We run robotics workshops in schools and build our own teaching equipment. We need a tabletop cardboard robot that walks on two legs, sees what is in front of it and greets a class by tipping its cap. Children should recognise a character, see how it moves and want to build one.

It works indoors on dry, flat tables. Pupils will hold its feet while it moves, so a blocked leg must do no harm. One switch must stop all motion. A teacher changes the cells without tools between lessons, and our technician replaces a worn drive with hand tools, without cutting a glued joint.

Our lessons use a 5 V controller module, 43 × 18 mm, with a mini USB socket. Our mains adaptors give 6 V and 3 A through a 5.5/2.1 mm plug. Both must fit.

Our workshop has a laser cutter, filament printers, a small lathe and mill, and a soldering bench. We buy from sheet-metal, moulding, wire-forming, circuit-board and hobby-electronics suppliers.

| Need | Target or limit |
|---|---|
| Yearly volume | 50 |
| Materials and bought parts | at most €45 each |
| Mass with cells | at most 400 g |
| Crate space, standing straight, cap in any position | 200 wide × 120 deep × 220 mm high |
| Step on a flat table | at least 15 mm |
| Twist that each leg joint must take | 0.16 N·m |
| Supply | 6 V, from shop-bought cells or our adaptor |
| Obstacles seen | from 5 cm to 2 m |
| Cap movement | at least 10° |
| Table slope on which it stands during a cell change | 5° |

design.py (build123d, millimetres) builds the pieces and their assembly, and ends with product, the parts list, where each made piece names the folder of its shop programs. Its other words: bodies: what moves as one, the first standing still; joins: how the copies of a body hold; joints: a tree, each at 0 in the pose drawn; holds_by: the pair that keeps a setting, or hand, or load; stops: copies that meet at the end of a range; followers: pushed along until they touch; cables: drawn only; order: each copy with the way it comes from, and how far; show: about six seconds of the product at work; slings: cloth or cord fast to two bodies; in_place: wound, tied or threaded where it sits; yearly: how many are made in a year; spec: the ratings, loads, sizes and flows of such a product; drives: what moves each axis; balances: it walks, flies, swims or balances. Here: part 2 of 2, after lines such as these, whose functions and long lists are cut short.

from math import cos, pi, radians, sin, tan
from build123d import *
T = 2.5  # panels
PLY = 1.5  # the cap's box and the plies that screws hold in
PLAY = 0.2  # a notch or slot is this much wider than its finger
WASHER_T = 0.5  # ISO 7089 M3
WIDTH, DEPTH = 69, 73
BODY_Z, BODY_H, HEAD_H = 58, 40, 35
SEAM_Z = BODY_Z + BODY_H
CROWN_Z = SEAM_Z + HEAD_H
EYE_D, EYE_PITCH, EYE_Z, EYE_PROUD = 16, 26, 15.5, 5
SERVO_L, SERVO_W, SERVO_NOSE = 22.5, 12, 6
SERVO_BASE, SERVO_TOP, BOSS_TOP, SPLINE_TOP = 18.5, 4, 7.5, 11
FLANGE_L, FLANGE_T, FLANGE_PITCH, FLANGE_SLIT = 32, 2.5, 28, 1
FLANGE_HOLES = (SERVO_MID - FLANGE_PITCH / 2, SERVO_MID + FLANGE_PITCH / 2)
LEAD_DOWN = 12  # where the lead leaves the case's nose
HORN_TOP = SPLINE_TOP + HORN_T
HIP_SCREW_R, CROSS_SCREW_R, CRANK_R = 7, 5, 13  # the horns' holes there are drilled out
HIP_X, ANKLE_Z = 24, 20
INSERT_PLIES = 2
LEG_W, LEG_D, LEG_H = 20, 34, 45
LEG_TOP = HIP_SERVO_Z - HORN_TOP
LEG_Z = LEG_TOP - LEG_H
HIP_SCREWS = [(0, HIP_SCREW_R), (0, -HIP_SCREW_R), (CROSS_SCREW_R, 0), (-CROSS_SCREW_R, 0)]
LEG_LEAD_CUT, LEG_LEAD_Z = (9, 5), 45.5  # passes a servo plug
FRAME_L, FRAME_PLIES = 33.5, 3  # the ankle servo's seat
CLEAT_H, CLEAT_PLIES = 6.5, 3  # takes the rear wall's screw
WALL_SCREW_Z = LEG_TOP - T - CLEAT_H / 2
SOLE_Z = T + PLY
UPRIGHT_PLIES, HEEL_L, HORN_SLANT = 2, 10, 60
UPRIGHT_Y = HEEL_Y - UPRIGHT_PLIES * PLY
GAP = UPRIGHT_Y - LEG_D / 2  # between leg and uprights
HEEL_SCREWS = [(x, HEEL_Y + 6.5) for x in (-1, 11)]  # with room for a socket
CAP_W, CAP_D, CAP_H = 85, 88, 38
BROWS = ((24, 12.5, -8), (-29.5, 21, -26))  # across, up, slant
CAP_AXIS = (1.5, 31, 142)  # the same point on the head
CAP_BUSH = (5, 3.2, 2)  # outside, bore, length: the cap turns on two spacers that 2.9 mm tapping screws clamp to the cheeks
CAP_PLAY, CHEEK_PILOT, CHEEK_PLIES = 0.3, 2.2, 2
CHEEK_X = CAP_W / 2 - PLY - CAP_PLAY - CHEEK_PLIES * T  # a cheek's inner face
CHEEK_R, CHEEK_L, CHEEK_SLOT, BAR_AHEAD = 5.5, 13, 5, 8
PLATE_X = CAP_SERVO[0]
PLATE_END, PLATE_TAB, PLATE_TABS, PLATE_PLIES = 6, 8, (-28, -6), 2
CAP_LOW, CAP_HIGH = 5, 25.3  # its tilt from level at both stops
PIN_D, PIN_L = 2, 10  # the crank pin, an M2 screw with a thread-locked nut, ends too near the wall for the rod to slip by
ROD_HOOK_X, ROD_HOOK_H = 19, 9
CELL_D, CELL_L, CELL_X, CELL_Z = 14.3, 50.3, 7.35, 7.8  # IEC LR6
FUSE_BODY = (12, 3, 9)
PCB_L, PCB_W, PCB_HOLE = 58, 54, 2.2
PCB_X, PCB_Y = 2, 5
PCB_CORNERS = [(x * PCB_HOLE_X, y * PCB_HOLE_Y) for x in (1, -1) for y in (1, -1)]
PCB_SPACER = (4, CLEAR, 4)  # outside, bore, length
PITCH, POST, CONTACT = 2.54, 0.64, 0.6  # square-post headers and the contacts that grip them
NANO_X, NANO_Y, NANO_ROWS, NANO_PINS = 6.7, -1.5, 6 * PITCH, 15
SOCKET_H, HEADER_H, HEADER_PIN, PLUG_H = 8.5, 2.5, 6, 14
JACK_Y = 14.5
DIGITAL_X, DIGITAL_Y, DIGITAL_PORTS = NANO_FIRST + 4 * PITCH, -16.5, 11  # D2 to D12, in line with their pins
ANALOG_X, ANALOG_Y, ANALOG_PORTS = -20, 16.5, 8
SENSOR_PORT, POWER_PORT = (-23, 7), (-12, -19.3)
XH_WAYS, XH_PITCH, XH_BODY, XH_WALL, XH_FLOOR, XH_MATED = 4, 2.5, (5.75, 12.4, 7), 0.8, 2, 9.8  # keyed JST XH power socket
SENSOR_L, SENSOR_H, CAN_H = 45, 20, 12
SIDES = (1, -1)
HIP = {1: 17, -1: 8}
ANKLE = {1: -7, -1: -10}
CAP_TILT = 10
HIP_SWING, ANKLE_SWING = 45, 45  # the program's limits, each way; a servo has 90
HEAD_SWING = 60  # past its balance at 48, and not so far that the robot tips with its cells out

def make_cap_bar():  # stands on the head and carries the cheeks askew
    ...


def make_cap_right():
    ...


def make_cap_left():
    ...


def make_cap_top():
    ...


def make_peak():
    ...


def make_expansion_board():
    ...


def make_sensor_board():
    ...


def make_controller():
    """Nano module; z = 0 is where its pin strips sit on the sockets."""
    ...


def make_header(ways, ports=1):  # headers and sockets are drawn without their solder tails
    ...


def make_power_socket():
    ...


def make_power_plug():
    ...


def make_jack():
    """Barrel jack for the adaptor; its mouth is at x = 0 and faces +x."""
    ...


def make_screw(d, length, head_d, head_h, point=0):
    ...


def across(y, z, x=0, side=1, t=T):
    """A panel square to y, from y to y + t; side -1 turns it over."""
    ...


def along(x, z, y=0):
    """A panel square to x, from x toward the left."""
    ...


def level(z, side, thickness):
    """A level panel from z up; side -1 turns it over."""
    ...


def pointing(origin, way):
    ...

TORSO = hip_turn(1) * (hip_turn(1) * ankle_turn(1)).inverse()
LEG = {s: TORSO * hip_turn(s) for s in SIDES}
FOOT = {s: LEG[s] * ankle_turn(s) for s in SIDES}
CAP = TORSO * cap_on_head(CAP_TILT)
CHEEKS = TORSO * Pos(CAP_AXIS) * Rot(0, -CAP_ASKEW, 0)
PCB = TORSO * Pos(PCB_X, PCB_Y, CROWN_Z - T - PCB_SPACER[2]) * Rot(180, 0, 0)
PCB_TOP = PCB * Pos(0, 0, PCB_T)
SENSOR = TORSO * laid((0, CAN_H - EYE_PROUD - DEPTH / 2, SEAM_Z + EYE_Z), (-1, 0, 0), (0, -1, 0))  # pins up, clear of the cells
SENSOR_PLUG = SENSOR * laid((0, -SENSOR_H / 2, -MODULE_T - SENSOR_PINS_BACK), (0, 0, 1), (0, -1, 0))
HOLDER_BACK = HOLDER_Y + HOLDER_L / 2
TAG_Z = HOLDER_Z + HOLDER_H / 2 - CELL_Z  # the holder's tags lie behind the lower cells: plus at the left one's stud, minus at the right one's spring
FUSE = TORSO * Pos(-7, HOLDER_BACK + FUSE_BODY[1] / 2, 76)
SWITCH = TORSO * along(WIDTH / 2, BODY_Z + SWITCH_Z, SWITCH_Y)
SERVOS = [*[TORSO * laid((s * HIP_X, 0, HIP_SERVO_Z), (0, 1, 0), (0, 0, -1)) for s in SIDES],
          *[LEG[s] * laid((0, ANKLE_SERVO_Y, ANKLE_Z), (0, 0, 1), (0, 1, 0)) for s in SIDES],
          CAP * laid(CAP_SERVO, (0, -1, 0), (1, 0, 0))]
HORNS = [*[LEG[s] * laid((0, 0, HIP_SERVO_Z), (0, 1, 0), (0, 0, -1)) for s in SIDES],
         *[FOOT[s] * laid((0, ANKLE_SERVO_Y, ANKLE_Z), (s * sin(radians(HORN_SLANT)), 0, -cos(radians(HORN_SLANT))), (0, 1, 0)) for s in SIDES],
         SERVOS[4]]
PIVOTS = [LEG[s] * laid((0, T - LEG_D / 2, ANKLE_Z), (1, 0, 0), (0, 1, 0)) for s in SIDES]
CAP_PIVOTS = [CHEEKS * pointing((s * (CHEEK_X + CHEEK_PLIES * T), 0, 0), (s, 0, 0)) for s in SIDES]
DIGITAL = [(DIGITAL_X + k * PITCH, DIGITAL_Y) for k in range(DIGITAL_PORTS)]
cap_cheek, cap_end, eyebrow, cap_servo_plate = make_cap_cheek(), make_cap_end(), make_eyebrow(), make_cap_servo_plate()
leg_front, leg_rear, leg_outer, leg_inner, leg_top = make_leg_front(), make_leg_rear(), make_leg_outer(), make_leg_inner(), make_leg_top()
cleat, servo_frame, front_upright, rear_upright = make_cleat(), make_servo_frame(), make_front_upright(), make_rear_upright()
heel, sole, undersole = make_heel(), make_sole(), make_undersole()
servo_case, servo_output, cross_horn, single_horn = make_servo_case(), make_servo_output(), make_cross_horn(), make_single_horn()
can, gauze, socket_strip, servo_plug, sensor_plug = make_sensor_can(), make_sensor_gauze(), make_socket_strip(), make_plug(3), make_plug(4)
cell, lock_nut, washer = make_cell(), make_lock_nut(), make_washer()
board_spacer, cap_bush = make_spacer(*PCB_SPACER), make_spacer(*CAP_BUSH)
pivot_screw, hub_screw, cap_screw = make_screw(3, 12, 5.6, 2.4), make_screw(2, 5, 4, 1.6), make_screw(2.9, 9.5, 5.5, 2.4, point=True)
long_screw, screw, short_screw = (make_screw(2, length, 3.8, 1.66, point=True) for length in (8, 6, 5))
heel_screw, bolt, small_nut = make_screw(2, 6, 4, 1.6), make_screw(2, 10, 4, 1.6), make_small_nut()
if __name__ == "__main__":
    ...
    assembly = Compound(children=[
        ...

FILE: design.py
        *[PCB * Pos(x, y, -PCB_SPACER[2]) * board_spacer for x, y in PCB_CORNERS],  # Board spacer
        PCB * make_expansion_board(),  # Expansion board-1
        *[PCB_TOP * Pos(x, y) * bolt for x, y in PCB_CORNERS],  # Board screw
        *[PCB * pointing((x, y, -PCB_SPACER[2] - T), (0, 0, -1)) * small_nut for x, y in PCB_CORNERS],  # Board nut
        *[PCB_TOP * Pos(NANO_X, NANO_Y + s * NANO_ROWS / 2) * socket_strip for s in SIDES],  # Socket strip
        PCB_TOP * Pos(NANO_X, NANO_Y, SOCKET_H) * make_controller(),  # Controller-1
        PCB_TOP * Pos(DIGITAL_X + (DIGITAL_PORTS - 1) * PITCH / 2, DIGITAL_Y) * make_header(3, DIGITAL_PORTS),  # Digital header-1
        PCB_TOP * Pos(ANALOG_X + (ANALOG_PORTS - 1) * PITCH / 2, ANALOG_Y) * make_header(3, ANALOG_PORTS),  # Analog header-1
        PCB_TOP * Pos(*SENSOR_PORT) * make_header(4),  # Sensor header-1
        PCB_TOP * Pos(*POWER_PORT) * make_power_socket(),  # Power header-1
        PCB_TOP * Pos(PCB_L / 2, JACK_Y) * make_jack(),  # Jack-1
        *[PCB_TOP * Pos(*port, HEADER_H) * servo_plug for port in DIGITAL[:5]],  # Servo plug
        *[place * sensor_plug for place in (PCB_TOP * Pos(*SENSOR_PORT, HEADER_H), SENSOR_PLUG)],  # Sensor plug
        PCB_TOP * Pos(*POWER_PORT, XH_FLOOR) * make_power_plug(),  # Power plug-1
        SENSOR * make_sensor_board(),  # Sensor board-1
        *[SENSOR * Pos(s * EYE_PITCH / 2, 0) * can for s in SIDES],  # Sensor can
        *[SENSOR * Pos(s * EYE_PITCH / 2, 0, CAN_H - 1) * gauze for s in SIDES],  # Sensor gauze
        TORSO * across(CAP_AXIS[1] - BAR_AHEAD - T / 2, CROWN_Z) * make_cap_bar(),  # Cap bar-1
        *[CHEEKS * along(s * (CHEEK_X + (k + 0.5) * T) - T / 2, 0) * cap_cheek for s in SIDES for k in range(CHEEK_PLIES)],  # Cap cheek
        *[place * cap_bush for place in CAP_PIVOTS],  # Cap bush
        *[place * Pos(0, 0, CAP_BUSH[2]) * cap_screw for place in CAP_PIVOTS],  # Cap screw
        *[CAP * across(y, 0, t=PLY) * cap_end for y in (-CAP_D / 2, CAP_D / 2 - PLY)],  # Cap end
        CAP * along(CAP_W / 2 - PLY, 0) * make_cap_left(),  # Cap left-1
        CAP * along(-CAP_W / 2, 0) * make_cap_right(),  # Cap right-1
        CAP * Pos(0, 0, CAP_H - PLY) * make_cap_top(),  # Cap top-1
        CAP * Pos(CAP_W / 2, 0, 0) * make_peak(),  # Peak-1
        *[CAP * across(-CAP_D / 2 - T, z, x) * Rot(0, 0, slant) * eyebrow for x, z, slant in BROWS],  # Eyebrow
        *[CAP * along(PLATE_X + k * PLY, 0) * cap_servo_plate for k in range(PLATE_PLIES)],  # Cap servo plate
        HORNS[4] * pointing((CRANK_R, 0, SPLINE_TOP), (0, 0, -1)) * make_screw(PIN_D, PIN_L, 4, 1.6),  # Crank pin-1
        HORNS[4] * Pos(CRANK_R, 0, HORN_TOP) * small_nut,  # Crank nut-1
        *[LEG[s] * Pos(0, 0, LEG_TOP - T) * leg_top for s in SIDES],  # Leg top
        *[LEG[s] * across(-LEG_D / 2, LEG_Z) * leg_front for s in SIDES],  # Leg front
        *[LEG[s] * across(LEG_D / 2 - T, LEG_Z) * leg_rear for s in SIDES],  # Leg rear
        *[LEG[s] * along(s * (LEG_W - T) / 2 - T / 2, LEG_Z) * leg_outer for s in SIDES],  # Leg outer
        *[LEG[s] * along(-s * (LEG_W - T) / 2 - T / 2, LEG_Z) * leg_inner for s in SIDES],  # Leg inner
        *[LEG[s] * across(LEG_D / 2 - T - (k + 1) * PLY, WALL_SCREW_Z, t=PLY) * cleat for s in SIDES for k in range(CLEAT_PLIES)],  # Cleat
        *[place * Pos(0, 0, k * PLY) * servo_frame for place in SERVOS[2:4] for k in range(FRAME_PLIES)],  # Servo frame
        *[FOOT[s] * across(-UPRIGHT_Y - T, SOLE_Z, side=s) * front_upright for s in SIDES],  # Front upright
        *[FOOT[s] * across(UPRIGHT_Y + k * PLY, SOLE_Z, side=s, t=PLY) * rear_upright for s in SIDES for k in range(UPRIGHT_PLIES)],  # Rear upright
        *[FOOT[s] * level(SOLE_Z, s, T) * heel for s in SIDES],  # Heel
        *[FOOT[s] * level(T, s, PLY) * sole for s in SIDES],  # Sole
        *[FOOT[s] * level(0, s, T) * undersole for s in SIDES],  # Undersole
        *[place * servo_case for place in SERVOS],  # Servo case
        *[place * servo_output for place in HORNS],  # Servo output
        *[place * cross_horn for place in HORNS[:2]],  # Cross horn
        *[place * single_horn for place in HORNS[2:]],  # Single horn
        *[place * Pos(0, 0, HORN_TOP) * hub_screw for place in HORNS],  # Hub screw
        *[place * pointing((x, 0, -FLANGE_T), (0, 0, -1)) * bolt for place in SERVOS[:2] for x in FLANGE_HOLES],  # Hip flange screw
        *[place * Pos(x, 0, T + INSERT_PLIES * PLY) * small_nut for place in SERVOS[:2] for x in FLANGE_HOLES],  # Hip flange nut
        *[place * pointing((x, 0, -FLANGE_T), (0, 0, -1)) * long_screw for place in SERVOS[2:] for x in FLANGE_HOLES],  # Flange screw
        *[LEG[s] * pointing((0, LEG_D / 2, WALL_SCREW_Z), (0, 1, 0)) * long_screw for s in SIDES],  # Wall screw
        *[FOOT[s] * pointing((s * x, y, T), (0, 0, -1)) * heel_screw for s in SIDES for x, y in HEEL_SCREWS],  # Heel screw
        *[FOOT[s] * Pos(s * x, y, SOLE_Z + T) * small_nut for s in SIDES for x, y in HEEL_SCREWS],  # Heel nut
        *[LEG[s] * pointing((x, y, LEG_TOP - T), (0, 0, -1)) * screw for s in SIDES for x, y in HIP_SCREWS],  # Hip horn screw
        *[place * Pos(CRANK_R, 0, HORN_TOP) * short_screw for place in HORNS[2:4]],  # Ankle horn screw
        *[place * pivot_screw for place in PIVOTS],  # Pivot screw
        *[place * Pos(0, 0, -T - WASHER_T) * washer for place in PIVOTS],  # Washer
        *[place * pointing((0, 0, -2 * T - GAP - PLAY), (0, 0, -1)) * lock_nut for place in PIVOTS],  # Lock nut
    ])


def spot(frame, *point):
    return list((frame * Pos(*point)).position)


def way(frame, *direction):
    return list((frame * Pos(*direction)).position - frame.position)


def copies(piece, *numbers):
    return [f"{piece}-{n}" for n in numbers]


def glued(first, *others):
    return [[first, other, "glue"] for other in others]


def stacked(*plies):
    return [[a, b, "glue"] for a, b in zip(plies, plies[1:])]


def stack(piece, n, plies):
    """The copies that make the nth stack of a piece."""
    return copies(piece, *range((n - 1) * plies + 1, n * plies + 1))


def put(names, frame, direction, travel):
    return {"put": names.split(", "), "from": way(frame, *direction), "travel": travel}


def piled(stacks, frame, direction, travel):
    """Ply by ply, the stacks side by side."""
    return [put(", ".join(layer), frame, direction, travel) for layer in zip(*stacks)]


CARD = ["Body floor", "Body front", "Body rear", "Body left", "Body right", "Lower insert", "Upper insert", "Smile",
        "Face", "Head rear", "Head left", "Head right", "Head top", "Hinge disc",
        "Cap bar", "Cap cheek", "Cap end", "Cap left", "Cap right", "Cap top", "Peak", "Eyebrow", "Cap servo plate",
        "Leg top", "Leg front", "Leg rear", "Leg outer", "Leg inner", "Cleat", "Servo frame", "Front upright", "Rear upright", "Heel", "Sole", "Undersole"]
SERVO = "SG90 micro servo 4.8 to 6 V 0.16 N m, with gearbox, potentiometer, driver and 250 mm lead"
STALL = 0.16  # N m at 4.8 V
RANGER = "HC-SR04 ultrasonic range sensor 5 V 15 mA"
LIMBS = [(1, 1, "left"), (2, -1, "right")]  # copy number, side, name
UP, DOWN, AHEAD, BACK, LEFT, RIGHT = (0, 0, 1), (0, 0, -1), (0, -1, 0), (0, 1, 0), (1, 0, 0), (-1, 0, 0)
INSERTS = [stack("Upper insert", n, INSERT_PLIES) for n in (1, 2)]
CHEEK_STACKS = [stack("Cap cheek", n, CHEEK_PLIES) for n in (1, 2)]
FRAMES = {n: stack("Servo frame", n, FRAME_PLIES) for n in (1, 2)}  # from the servo's flange to the rear wall
CLEATS = {n: stack("Cleat", n, CLEAT_PLIES) for n in (1, 2)}  # from the rear wall inward
PLATES = stack("Cap servo plate", 1, PLATE_PLIES)


def limb_joins(n):
    uprights = stack("Rear upright", n, UPRIGHT_PLIES)
    return [*glued(f"Leg top-{n}", f"Leg front-{n}", f"Leg outer-{n}", f"Leg inner-{n}", *CLEATS[n]), *stacked(*CLEATS[n]),
            *glued(f"Leg outer-{n}", *CLEATS[n]), *glued(f"Leg inner-{n}", *CLEATS[n]),
            *glued(f"Leg front-{n}", f"Leg outer-{n}", f"Leg inner-{n}", f"Pivot screw-{n}"),
            *stacked(*FRAMES[n], f"Leg rear-{n}"),
            *stacked(f"Front upright-{n}", f"Sole-{n}", f"Undersole-{n}", f"Front upright-{n}"),
            *stacked(*uprights), *glued(f"Heel-{n}", *uprights)]


def limb_order(n, s, name):
    """The lock nut goes on while a driver still reaches the pivot's head through the open leg."""
    leg, foot, a, b = LEG[s], FOOT[s], 2 * n - 1, 2 * n
    return [
        {"group": f"{name} leg", "steps": [
            {"put": [f"Leg top-{n}"]}, *piled([CLEATS[n]], leg, DOWN, 10),
            put(f"Cross horn-{n}", leg, UP, 10), put(", ".join(stack("Hip horn screw", n, len(HIP_SCREWS))), leg, DOWN, 12),
            put(f"Leg front-{n}", leg, AHEAD, 10), put(f"Leg outer-{n}", leg, (s, 0, 0), 10), put(f"Leg inner-{n}", leg, (-s, 0, 0), 10)]},
        put(f"@{name} leg", leg, DOWN, 15), put(f"Hub screw-{n}", leg, DOWN, 55), put(f"Pivot screw-{n}", leg, BACK, 48), put(f"Washer-{n}", leg, AHEAD, 12),
        {"group": f"{name} foot", "steps": [{"put": [f"Undersole-{n}"]}, put(f"Sole-{n}", foot, UP, 8), put(f"Front upright-{n}", foot, UP, 8)]},
        put(f"@{name} foot", foot, AHEAD, 52), put(f"Lock nut-{n}", leg, AHEAD, 10),
        {"group": f"{name} ankle servo", "steps": [
            {"put": [f"Servo case-{n + 2}", f"Servo output-{n + 2}"]}, *piled([FRAMES[n]], leg, BACK, 15),
            put(f"Flange screw-{a}, Flange screw-{b}", leg, AHEAD, 25), put(f"Leg rear-{n}", leg, BACK, 12)]},
        put(f"@{name} ankle servo", leg, BACK, 45), put(f"Wall screw-{n}", leg, BACK, 10),
        {"group": f"{name} heel", "steps": [
            {"put": [f"Rear upright-{a}"]}, put(f"Rear upright-{b}", foot, BACK, 8), put(f"Heel-{n}", foot, DOWN, 8),
            put(f"Single horn-{n}", foot, BACK, 12), put(f"Ankle horn screw-{n}", foot, BACK, 12)]},
        put(f"@{name} heel", foot, BACK, 16), put(f"Hub screw-{n + 2}", foot, BACK, 10),
        put(f"Heel screw-{a}, Heel screw-{b}", foot, DOWN, 10), put(f"Heel nut-{a}, Heel nut-{b}", foot, UP, 5)]


# Rails, as the board's power circuit is to make them; it is still to be designed:
#   6 V, 1 A walking and 2.5 A with five servos stalled: four AA cells -> resettable fuse at the holder -> keyed 3 A plug -> servo headers.
#   The same rail from a 6 V 3 A adaptor: barrel jack -> 1.5 A resettable fuse -> diode; the jack's break contact then parts the cells.
#     Both return through the two black wires of the rocker switch, which stops all drives.
#   5 V, 50 mA: from the 6 V rail through a 6.6 V step-up converter and a regulator to controller and range sensor; it holds until that rail sags to 2.5 V.
# Each servo holds its own driver and potentiometer, and has one three-wire lead (signal, 6 V, ground):
#   right ankle D2, right hip D3, left hip D4, left ankle D5, cap D6. None has a brake.
# The range sensor has four jumpers: 5 V, trigger D8, echo D9, ground.
# Spare length of the hip and cap leads is folded up beside their servos and left out
WIRE_D, WIRE_PITCH = 1.2, 1.25  # 26 AWG; the cells' wires are thin-walled 24 AWG
RED, BROWN, BLACK = "#c0281e plastic", "#4a2a1c plastic", "black plastic"
SERVO_WIRES = ("#e8821e plastic", RED, BROWN)
SENSOR_WIRES = (RED, "#c8d040 plastic", "grey plastic", BROWN)
FANNED, ALONE = (0, PITCH / WIRE_PITCH, 0), (0, 0, 0)
REAR_GAP_Y = DEPTH / 2 - T - 2  # between the cell holder and the rear wall
DUCT_Z = BODY_Z + 1.5 * T  # under the cell holder
LOOP_Z = SEAM_Z - 0.5  # spare lead lies over the cell holder


def wires(finishes, *stations):
    """Wires side by side through stations: body, frame, point, heading, and the way from each wire to the one before. None leaves a place free."""
    return [{"d": WIRE_D, "finish": finish, "through": [
        [body, spot(frame, *(Vector(point) + Vector(beside) * WIRE_PITCH * ((len(finishes) - 1) / 2 - k))), way(frame, *Vector(heading).normalized())]
        for body, frame, point, heading, beside in stations]} for k, finish in enumerate(finishes) if finish]


def into_plug(frame, x=0, y=0):
    """Through the back of a plug, onto the posts."""
    return [("head", frame, (x, y, z), DOWN, FANNED) for z in (HEADER_H + PLUG_H, HEADER_H + HEADER_PIN)]


def from_servo(body, n, side=1):
    return body, SERVOS[n], (-SERVO_NOSE, 0, -LEAD_DOWN), RIGHT, (0, side, 0)


def slack_loop(x, s, port):
    """Past the head's hinge, forward in a loop that pays out as the head opens, and back to the plug."""
    plug_x = PCB_X + port[0]
    bend = abs(x - plug_x) / 2
    return [("body", TORSO, (x, REAR_GAP_Y, SEAM_Z), UP, (s, 0, 0)),
            ("body", TORSO, (x, REAR_GAP_Y - 0.5, SEAM_Z + 4.5), (0, -0.3, 1), (s, 0, 0)),
            ("head", TORSO, (x, 16, SEAM_Z + 2), (0, -0.7, -0.7), (s, 0, 0)),
            ("head", TORSO, (x, 3, LOOP_Z), AHEAD, UP),
            ("head", TORSO, ((x + plug_x) / 2, 3 - bend, LOOP_Z), (-s, 0, 0), UP),
            ("head", TORSO, (plug_x, 3, LOOP_Z), BACK, UP),
            ("head", TORSO, (plug_x, 13, LOOP_Z), BACK, UP)]


def hip_lead(n, s, port):
    x = s * HIP_X
    return wires(SERVO_WIRES, from_servo("body", n - 1, s),
                 ("body", TORSO, (x, -13, 85), UP, (s, 0, 0)),
                 ("body", TORSO, (x, -6, 92), BACK, (s, 0, 0)),
                 ("body", TORSO, (x, REAR_GAP_Y - 6, 92), BACK, (s, 0, 0)),
                 *slack_loop(x, s, port), *into_plug(PCB_TOP, *port))


def ankle_lead(n, s, name, port):
    leg, x, beside = f"{name} leg", s * 2.2, (s, 0, 0)
    return wires(SERVO_WIRES, from_servo(leg, n + 1, s),
                 (leg, LEG[s], (0, -6.3, 10), AHEAD, beside),
                 (leg, LEG[s], (0, -10.3, 14), UP, beside),
                 (leg, LEG[s], (0, -10.3, 22), UP, beside),
                 (leg, LEG[s], (s * 3, -10.3, 35), UP, beside),
                 (leg, LEG[s], (s * 1.5, -5, 45), (-s * 0.5, 0.7, 0.55), (s * 0.85, 0.5, 0)),
                 (leg, LEG[s], (-s * (LEG_W - T) / 2, 0, LEG_LEAD_Z), (-s, 0, -0.7), BACK),
                 ("body", TORSO, (x, -1.5, BODY_Z - 2), (s * 0.3, -0.1, 1), beside),
                 ("body", TORSO, (x, 4.5, DUCT_Z), BACK, beside),
                 ("body", TORSO, (x, REAR_GAP_Y - 5.5, DUCT_Z), BACK, beside),
                 ("body", TORSO, (x, REAR_GAP_Y, DUCT_Z + 5.5), UP, beside),
                 *slack_loop(PCB_X + port[0] + s * 8, s, port), *into_plug(PCB_TOP, *port))


POWER_LOOP = [*slack_loop(-19, -1, POWER_PORT),
              *[("head", PCB_TOP, (*POWER_PORT, z), DOWN, (0, XH_PITCH / WIRE_PITCH, 0)) for z in (XH_MATED, XH_BODY[2] - 1)]]
CABLES = [
    *ankle_lead(2, -1, "right", DIGITAL[0]), *hip_lead(2, -1, DIGITAL[1]), *hip_lead(1, 1, DIGITAL[2]), *ankle_lead(1, 1, "left", DIGITAL[3]),
    *wires(SERVO_WIRES, from_servo("cap", 4, -1),
           ("cap", CAP, (17, 9, 17.5), LEFT, UP),
           ("cap", CAP, (28, 9, 17), LEFT, UP),
           ("cap", CAP, (35.5, 9, 9), DOWN, LEFT),
           ("cap", CAP, (36, 18, 0), BACK, LEFT),
           ("cap", CAP, (36.5, 28, -0.5), BACK, LEFT),
           ("head", TORSO, (40, 30, 109.5), (0, -1, -0.35), LEFT),
           ("head", TORSO, (41, 16, 106), AHEAD, LEFT),
           ("head", TORSO, (33, 8, 105), RIGHT, AHEAD),
           ("head", TORSO, (18.5, 7, 104), RIGHT, UP),
           ("head", TORSO, (PCB_X + DIGITAL[4][0], 14, 102), BACK, UP),
           *into_plug(PCB_TOP, *DIGITAL[4])),
    *wires(SENSOR_WIRES, *[("head", SENSOR_PLUG, (0, 0, z), UP, FANNED) for z in (HEADER_PIN, PLUG_H)],
           ("head", TORSO, (-8, -24, 144), RIGHT, UP),
           ("head", TORSO, (-14.5, -24, 137.5), DOWN, RIGHT),
           ("head", TORSO, (-14.5, -24, 120), DOWN, RIGHT),
           ("head", TORSO, (-8.5, -10, 104), BACK, RIGHT),
           ("head", TORSO, (-15, PCB_Y - SENSOR_PORT[1], 103.5), RIGHT, (0, -1.6, 0)),
           *into_plug(PCB_TOP, *SENSOR_PORT)),
    # The holder's leads are long enough to lift it out and turn it over
    *wires([BLACK, None, None, None], ("body", TORSO, (-CELL_X, HOLDER_BACK, TAG_Z), BACK, ALONE), ("body", TORSO, (-12, HOLDER_BACK + 5, 68), RIGHT, ALONE),
           ("body", TORSO, (-23, HOLDER_BACK + 5, 68), RIGHT, ALONE), ("body", TORSO, (-30.5, HOLDER_BACK + 5, 78), UP, ALONE),
           ("body", TORSO, (-25.5, HOLDER_BACK + 6, 87), (1, 0.2, 0.6), ALONE), *POWER_LOOP),
    *wires([RED], ("body", TORSO, (CELL_X, HOLDER_BACK, TAG_Z), BACK, ALONE), ("body", TORSO, (4.5, HOLDER_BACK + 4, 74), (-1, -0.3, 1), ALONE),
           ("body", FUSE, (FUSE_BODY[0] / 2, 0, 0), RIGHT, ALONE)),
    *wires([None, RED, None, None], ("body", FUSE, (-FUSE_BODY[0] / 2, 0, 0), RIGHT, ALONE), ("body", TORSO, (-22, HOLDER_BACK + 4, 73), RIGHT, ALONE),
           ("body", TORSO, (-27.5, HOLDER_BACK + 4, 78.5), UP, ALONE), ("body", TORSO, (-23.5, HOLDER_BACK + 5, 85), (1, 0.2, 0.7), ALONE), *POWER_LOOP),
    *wires([None, None, BLACK, None], ("body", SWITCH, (0, -3, -14), DOWN, ALONE), ("body", TORSO, (2, HOLDER_BACK + 4, 86), (-1, 0.1, 0.2), ALONE), *POWER_LOOP),
    *wires([None, None, None, BLACK], ("body", SWITCH, (0, 3, -14), DOWN, ALONE), ("body", TORSO, (2, HOLDER_BACK + 4, 88), (-1, 0.1, 0.2), ALONE), *POWER_LOOP),
]


def stance(hips, left, right, seconds):
    """Both hips and each ankle, in degrees from standing straight."""
    return {"move": {"left hip": hips - HIP[1], "right hip": hips - HIP[-1], "left ankle": left - ANKLE[1], "right ankle": right - ANKLE[-1]}, "seconds": seconds}


# The free foot's edge pushes the body over by 15 degrees; from 14 it settles on the other sole, and the free foot lifts
STRIDE, LEAN, TIPTOE = 25, 18, 42
STEP_RIGHT = [stance(STRIDE, -LEAN, -TIPTOE, 0.5), stance(-STRIDE, -LEAN, -TIPTOE, 0.45), stance(-STRIDE, 0, 0, 0.45)]
STEP_LEFT = [stance(-STRIDE, TIPTOE, LEAN, 0.5), stance(STRIDE, TIPTOE, LEAN, 0.45), stance(STRIDE, 0, 0, 0.45)]
SHOW = [stance(STRIDE, 0, 0, 0.3), *STEP_RIGHT, *STEP_LEFT, *STEP_RIGHT, *STEP_LEFT, stance(0, 0, 0, 0.3),
        {"move": {"cap servo": 38}, "seconds": 0.4}, {"move": {"cap servo": -18}, "seconds": 0.5},
        {"move": {"cap servo": 0, "left hip": 0, "right hip": 0, "left ankle": 0, "right ankle": 0}, "seconds": 0.4}]

product = {
    "name": "Cardboard biped walking robot",
    "yearly": 50,
    "balances": True,
    "pieces": {
        **{name: {"folder": name.lower().replace(" ", "_"), "material": "card", "finish": "#a88d68 card"} for name in CARD},
        "Rod": {"folder": "rod", "material": "stainless steel 304", "finish": "stainless steel 304"},
        "Expansion board": {"folder": "expansion_board", "material": "FR4", "finish": "#14569c plastic"},
        "Servo case": {"bought": SERVO, "material": "PC", "finish": "#1c3fb0 plastic", "grams": 8.5},
        "Servo output": {"bought": SERVO, "material": "acetal (POM)", "finish": "white plastic", "grams": 0.5,
                         "threads": [{"male": False, "d": 2, "pitch": 0.4, "from": [0, 0, SPLINE_TOP], "to": [0, 0, SPLINE_TOP - 5]}]},
        "Cross horn": {"bought": "four-arm horn for a 4.8 mm 20-tooth servo spline", "material": "PA6", "finish": "white plastic", "grams": 0.5},
        "Single horn": {"bought": "single-arm horn for a 4.8 mm 20-tooth servo spline", "material": "PA6", "finish": "white plastic", "grams": 0.3},
        "Sensor board": {"bought": RANGER, "material": "FR4", "finish": "#14569c plastic", "grams": 4.3},
        "Sensor can": {"bought": RANGER, "material": "aluminium", "finish": "aluminium", "grams": 2},
        "Sensor gauze": {"bought": RANGER, "material": "steel", "finish": "#23262e paint", "grams": 0.1},
        "Controller": {"bought": "Arduino Nano V3 controller module 5 V", "material": "FR4", "finish": "#1a2f78 plastic", "grams": 6},
        "Socket strip": {"bought": "socket strip 1 x 15, 2.54 mm", "material": "PBT-GF30", "finish": "black plastic", "grams": 1},
        "Digital header": {"bought": "pin header 3 x 11, 2.54 mm, 3 A", "material": "PBT-GF30", "finish": "yellow plastic", "grams": 1.8},
        "Analog header": {"bought": "pin header 3 x 8, 2.54 mm, 3 A", "material": "PBT-GF30", "finish": "yellow plastic", "grams": 1.3},
        "Sensor header": {"bought": "pin header 1 x 4, 2.54 mm, 3 A", "material": "PBT-GF30", "finish": "yellow plastic", "grams": 0.2},
        "Power header": {"bought": "JST B4B-XH-A keyed pin header, 4 ways, 3 A", "material": "PA6", "finish": "white plastic", "grams": 0.45},
        "Jack": {"bought": "barrel jack 5.5 / 2.1 for boards, with break contact, 3 A", "material": "PBT-GF30", "finish": "black plastic", "grams": 2},
        # A servo comes with its plug and horns, which are listed apart here
        "Servo plug": {"bought": "JR servo plug, 3 ways, 3 A", "material": "PA6", "finish": "black plastic", "grams": 0.3},
        "Sensor plug": {"bought": "jumper plug, 4 ways, 2.54 mm", "material": "PA6", "finish": "black plastic", "grams": 0.4},
        "Power plug": {"bought": "JST XHP-4 keyed plug, 4 ways, 3 A", "material": "PA6", "finish": "white plastic", "grams": 0.35},
        "Switch": {"bought": "KCD11 rocker switch 3 A", "material": "PA6", "finish": "black plastic", "grams": 2},
        "Cell holder": {"bought": "battery holder for 4 AA cells, two over two, 6 V, with spring contacts and solder tags", "material": "PP", "finish": "black plastic", "grams": 12},
        "Cell": {"bought": "CELL AA", "finish": "#e8b81c paint", "grams": 23},
        "Fuse": {"bought": "resettable PTC fuse, 1.35 A hold, 2.7 A trip, 16 V, wire-ended, sleeved", "material": "PVC", "finish": "black plastic", "grams": 0.4},
        "Holder strap": {"bought": "hook-and-loop strap 10 x 160", "material": "fabric", "finish": "black fabric", "grams": 0.7},
        "Head stay": {"bought": "braided cotton cord 1 mm, 200 long", "material": "fabric", "finish": "#c9b795 fabric", "grams": 0.1},
        "Rod tie": {"bought": "cable tie 2.5 x 100, 80 N, cut short", "material": "PA6", "finish": "black plastic", "grams": 0.15},
        "Board spacer": {"bought": "nylon spacer 4 x 2.2 x 4", "material": "PA6", "finish": "white plastic"},
        "Cap bush": {"bought": "nylon spacer 5 x 3.2 x 2", "material": "PA6", "finish": "white plastic"},
        "Crank pin": {"bought": f"ISO7045 M{PIN_D}x{PIN_L}"},
        "Crank nut": {"bought": f"ISO4032 M{PIN_D}"},
        "Hub screw": {"bought": "ISO7045 M2x5"},
        "Hip flange screw": {"bought": "ISO7045 M2x10"},
        "Hip flange nut": {"bought": "ISO4032 M2"},
        "Flange screw": {"bought": "TAPPING 2x8"},
        "Wall screw": {"bought": "TAPPING 2x8"},
        "Hip horn screw": {"bought": "TAPPING 2x6"},
        "Board screw": {"bought": "ISO7045 M2x10", "material": "PA6", "finish": "white plastic"},
        "Board nut": {"bought": "ISO4032 M2", "material": "PA6", "finish": "white plastic"},
        "Ankle horn screw": {"bought": "TAPPING 2x5"},
        "Heel screw": {"bought": "ISO7045 M2x6"},
        "Heel nut": {"bought": "ISO4032 M2"},
        "Cap screw": {"bought": "TAPPING 2.9x9.5"},
        "Pivot screw": {"bought": "ISO7045 M3x12"},
        "Washer": {"bought": "NYLON M3"},
        "Lock nut": {"bought": "ISO10511 M3"},
    },
    "bodies": {
        "body": ["Body floor-1"],
        "head": ["Face-1", "Head rear-1", "Head left-1", "Head right-1", "Head top-1", *copies("Hinge disc", 1, 2), *stack("Board spacer", 1, 4),
                 "Expansion board-1", *stack("Board screw", 1, 4), *stack("Board nut", 1, 4), *copies("Socket strip", 1, 2), "Controller-1",
                 "Digital header-1", "Analog header-1", "Sensor header-1", "Power header-1", "Jack-1", *copies("Servo plug", 1, 2, 3, 4, 5), *copies("Sensor plug", 1, 2), "Power plug-1",
                 "Sensor board-1", *copies("Sensor can", 1, 2), *copies("Sensor gauze", 1, 2), "Cap bar-1", *sum(CHEEK_STACKS, []),
                 *copies("Cap bush", 1, 2), *copies("Cap screw", 1, 2)],
        "cap": [*copies("Cap end", 1, 2), "Cap left-1", "Cap right-1", "Cap top-1", "Peak-1", *copies("Eyebrow", 1, 2), *PLATES, "Servo case-5", *copies("Flange screw", 5, 6)],
        "crank": ["Servo output-5", "Single horn-3", "Hub screw-5", "Crank pin-1", "Crank nut-1"],
        **{f"{name} leg": [*[f"{piece}-{n}" for piece in ("Leg top", "Leg front", "Leg rear", "Leg outer", "Leg inner", "Servo output", "Cross horn",
                                                          "Hub screw", "Wall screw", "Pivot screw", "Washer", "Lock nut")],
                           *FRAMES[n], *CLEATS[n], *stack("Flange screw", n, 2), *stack("Hip horn screw", n, len(HIP_SCREWS)), f"Servo case-{n + 2}"] for n, s, name in LIMBS},
        **{f"{name} foot": [*[f"{piece}-{n}" for piece in ("Front upright", "Heel", "Sole", "Undersole", "Single horn", "Ankle horn screw")],
                            *stack("Rear upright", n, UPRIGHT_PLIES), *stack("Heel screw", n, 2), *stack("Heel nut", n, 2),
                            f"Servo output-{n + 2}", f"Hub screw-{n + 2}"] for n, s, name in LIMBS},
    },
    "joins": [
        *glued("Body floor-1", "Body front-1", "Body rear-1", "Body left-1", "Body right-1", *copies("Lower insert", 1, 2), "Rod-1"),
        *glued("Body front-1", "Body left-1", "Body right-1", "Smile-1"), *glued("Body rear-1", "Body left-1", "Body right-1"),
        *stacked("Lower insert-1", *INSERTS[0]), *stacked("Lower insert-2", *INSERTS[1]), *glued("Rod-1", "Lower insert-1"),
        *glued("Body left-1", "Switch-1"),  # switch and sensor are tacked with hot melt, which peels off
        ["Fuse-1", "Cell holder-1", "solder"],  # by its sleeved leg, to the plus tag
        *glued("Body left-1", "Lower insert-1", *INSERTS[0]), *glued("Body right-1", "Lower insert-2", *INSERTS[1]),
        ["Rod tie-1", "Rod-1", "tie"], ["Rod tie-1", INSERTS[0][-1], "tie"],
        # The strap holds the holder down in the upper inserts' seat. For new cells it is peeled open, and the holder lifted over the rim and drawn forward
        ["Holder strap-1", "Cell holder-1", "tie"], ["Holder strap-1", "Body floor-1", "tie"],
        *[[stay, deck, "tie"] for stay in copies("Head stay", 1, 2) for deck in ("Body floor-1", "Head top-1")],
        *[[cell, "Cell holder-1", "snap"] for cell in copies("Cell", 1, 2, 3, 4)],
        *glued("Head top-1", "Face-1", "Head rear-1", "Head left-1", "Head right-1", "Cap bar-1"),
        *glued("Face-1", "Head left-1", "Head right-1", *copies("Sensor can", 1, 2)),
        *glued("Head rear-1", "Head left-1", "Head right-1", *copies("Hinge disc", 1, 2)),
        *glued("Cap bar-1", *sum(CHEEK_STACKS, [])), *[join for plies in CHEEK_STACKS for join in stacked(*plies)],
        *[["Expansion board-1", part, "solder"] for part in (*copies("Socket strip", 1, 2), "Digital header-1", "Analog header-1", "Sensor header-1", "Power header-1", "Jack-1")],
        # Controller and plugs are held by their spring contacts and pull off by hand
        *[["Controller-1", strip, "press"] for strip in copies("Socket strip", 1, 2)],
        *[[f"Servo plug-{n}", "Digital header-1", "press"] for n in range(1, 6)],
        ["Sensor plug-1", "Sensor header-1", "press"], ["Sensor plug-2", "Sensor board-1", "press"], ["Power plug-1", "Power header-1", "press"],
        *glued("Cap top-1", *copies("Cap end", 1, 2), "Cap left-1", "Cap right-1", *PLATES),
        *glued("Cap end-1", "Cap left-1", "Cap right-1", *copies("Eyebrow", 1, 2), *PLATES), *glued("Cap end-2", "Cap left-1", "Cap right-1"),
        *glued("Cap left-1", "Peak-1"), *stacked(*PLATES),
        *limb_joins(1), *limb_joins(2),
    ],
    "joints": [
        *[{"name": f"{name} hip", "type": "hinge", "on": "body", "moves": f"{name} leg", "at": spot(LEG[s], 0, 0, BODY_Z), "axis": way(TORSO, *UP),
           "range": [-HIP_SWING - HIP[s], HIP_SWING - HIP[s]]} for n, s, name in LIMBS],
        *[{"name": f"{name} ankle", "type": "hinge", "on": f"{name} leg", "moves": f"{name} foot", "at": spot(LEG[s], 0, 0, ANKLE_Z), "axis": way(LEG[s], *BACK),
           "range": [-ANKLE_SWING - ANKLE[s], ANKLE_SWING - ANKLE[s]]} for n, s, name in LIMBS],
        # Its weight keeps the head shut, and open against the stays. Open, and on straight legs, the robot stands on a slope of 11 degrees, or 6 with its cells out
        {"name": "head", "type": "hinge", "on": "body", "moves": "head", "at": spot(TORSO, 0, DEPTH / 2, SEAM_Z), "axis": way(TORSO, *RIGHT), "range": [0, HEAD_SWING], "holds_by": "hand"},
        {"name": "cap tilt", "type": "hinge", "on": "head", "moves": "cap", "at": spot(CHEEKS, 0, 0, 0), "axis": way(CAP, *RIGHT), "range": [CAP_LOW - CAP_TILT, CAP_HIGH - CAP_TILT]},
        {"name": "cap servo", "type": "hinge", "on": "cap", "moves": "crank", "at": spot(SERVOS[4], 0, 0, BOSS_TOP), "axis": way(CAP, *LEFT), "range": [-18, 38]},
    ],

    # The cap's weight keeps the crank pin on the rod; the pin lifts off when the head is opened
    "followers": [{"joint": "cap tilt", "between": ["Crank pin-1", "Rod-1"], "toward": -1}],
    "slings": [[stay, "body", "head"] for stay in copies("Head stay", 1, 2)],
    "stops": [{"joint": "head", "at": 0, "between": ["Face-1", "Body front-1"]},
              {"joint": "cap tilt", "at": CAP_LOW - CAP_TILT, "between": ["Cap servo plate-1", "Head top-1"]},
              {"joint": "cap tilt", "at": CAP_HIGH - CAP_TILT, "between": ["Cap end-2", "Head rear-1"]}],
    "drives": [{"joint": joint, "by": [f"Servo case-{n}", f"Servo output-{n}"], "rated": STALL / 2, "peak": STALL, "speed": 500, "brake": False}
               for n, joint in enumerate(("left hip", "right hip", "left ankle", "right ankle", "cap servo"), 1)],
    "cables": CABLES,
    "order": [
        {"put": ["Body floor-1"]},
        put("Lower insert-1, Lower insert-2", TORSO, UP, 10), *piled(INSERTS, TORSO, UP, 10),
        put("Servo case-1, Servo output-1", TORSO, UP, 20), put("Servo case-2, Servo output-2", TORSO, UP, 20),
        put(", ".join(stack("Hip flange screw", 1, 4)), TORSO, UP, 28), put(", ".join(stack("Hip flange nut", 1, 4)), TORSO, DOWN, 8),
        put("Body right-1", TORSO, RIGHT, 10), put("Head rear-1", TORSO, LEFT, 10), put("Body left-1", TORSO, LEFT, 10),
        put("Hinge disc-1", TORSO, LEFT, 8), put("Hinge disc-2", TORSO, RIGHT, 8), put("Switch-1", TORSO, LEFT, 20),
        put("Body front-1", TORSO, AHEAD, 10), put("Body rear-1", TORSO, BACK, 18), put("Smile-1", TORSO, AHEAD, 8),
        *limb_order(*LIMBS[0]), *limb_order(*LIMBS[1]),
        {"group": "battery", "steps": [
            {"put": ["Cell holder-1"]}, put("Fuse-1", TORSO, BACK, 10),
            put("Cell-1", TORSO, UP, 20), put("Cell-2", TORSO, UP, 20), put("Cell-3", TORSO, DOWN, 20), put("Cell-4", TORSO, DOWN, 20)]},
        put("@battery", TORSO, UP, 75), {"put": ["Holder strap-1"], "in_place": "threaded"},
        {"put": ["Rod-1"], "path": [way(TORSO, 0, 0, -ROD_HOOK_H - 1), way(TORSO, 0, -25, 0)]}, {"put": ["Rod tie-1"], "in_place": "tied"},
        # The servo goes into the finished box from below, and its screws through the holes in the cap's sides
        {"group": "cap", "steps": [
            {"put": ["Cap top-1"]}, *piled([PLATES], CAP, DOWN, 8),
            put("Cap end-1", CAP, AHEAD, 8), put("Cap end-2", CAP, BACK, 8), put("Cap left-1", CAP, LEFT, 8), put("Cap right-1", CAP, RIGHT, 8),
            {"group": "cap servo", "steps": [
                {"put": ["Single horn-3"]}, put("Crank pin-1", CAP, RIGHT, 12), put("Crank nut-1", CAP, LEFT, 12), put("Servo case-5, Servo output-5", CAP, RIGHT, 8)]},
            put("@cap servo", CAP, DOWN, 30), put("Flange screw-5, Flange screw-6", CAP, RIGHT, 70), put("Hub screw-5", CAP, LEFT, 18),
            put("Peak-1", CAP, LEFT, 8), put("Eyebrow-1, Eyebrow-2", CAP, AHEAD, 8)]},
        # The head is wired beside the body, on the leads' spare length, while it is open on four sides; the cap's lead goes through its left wall first
        {"group": "head", "steps": [
            {"put": ["Head top-1"]}, put(", ".join(stack("Board spacer", 1, 4)), PCB, UP, 8),
            {"group": "board", "steps": [
                {"put": ["Expansion board-1"]}, put("Socket strip-1, Socket strip-2, Sensor header-1, Power header-1, Jack-1", PCB, UP, 15),
                put("Digital header-1, Analog header-1", PCB, UP, 15), put("Controller-1", PCB, UP, 15)]},
            put("@board", PCB, UP, 10), put(", ".join(stack("Board screw", 1, 4)), PCB, UP, 25), put(", ".join(stack("Board nut", 1, 4)), TORSO, UP, 6),
            put("Head left-1", TORSO, LEFT, 12),
            *[put(plug, PCB, UP, 20) for plug in (*copies("Servo plug", 5, 4, 3, 2, 1), "Sensor plug-1", "Power plug-1")],
            put("Head right-1", TORSO, RIGHT, 10),
            {"group": "face", "steps": [{"put": ["Face-1"]}, put("Sensor board-1, Sensor can-1, Sensor can-2, Sensor gauze-1, Sensor gauze-2", TORSO, BACK, 15)]},
            put("@face", TORSO, AHEAD, 20), put("Sensor plug-2", TORSO, UP, 12)]},
        put("@head", TORSO, AHEAD, 80), {"put": copies("Head stay", 1, 2), "in_place": "tied"},
        put("Cap bar-1", TORSO, UP, 10), *piled(CHEEK_STACKS[:1], CAP, LEFT, 8), *piled(CHEEK_STACKS[1:], CAP, RIGHT, 8),
        put("@cap", CAP, UP, 40), put("Cap bush-1", CAP, LEFT, 5), put("Cap bush-2", CAP, RIGHT, 5), put("Cap screw-1", CAP, LEFT, 10), put("Cap screw-2", CAP, RIGHT, 10),
    ],
    "show": SHOW,
    "spec": {"grams": 287, "volts": 6,
             "loads": [{"joint": f"{name} {joint}", "newton_metres": STALL} for n, s, name in LIMBS for joint in ("hip", "ankle")]},
}
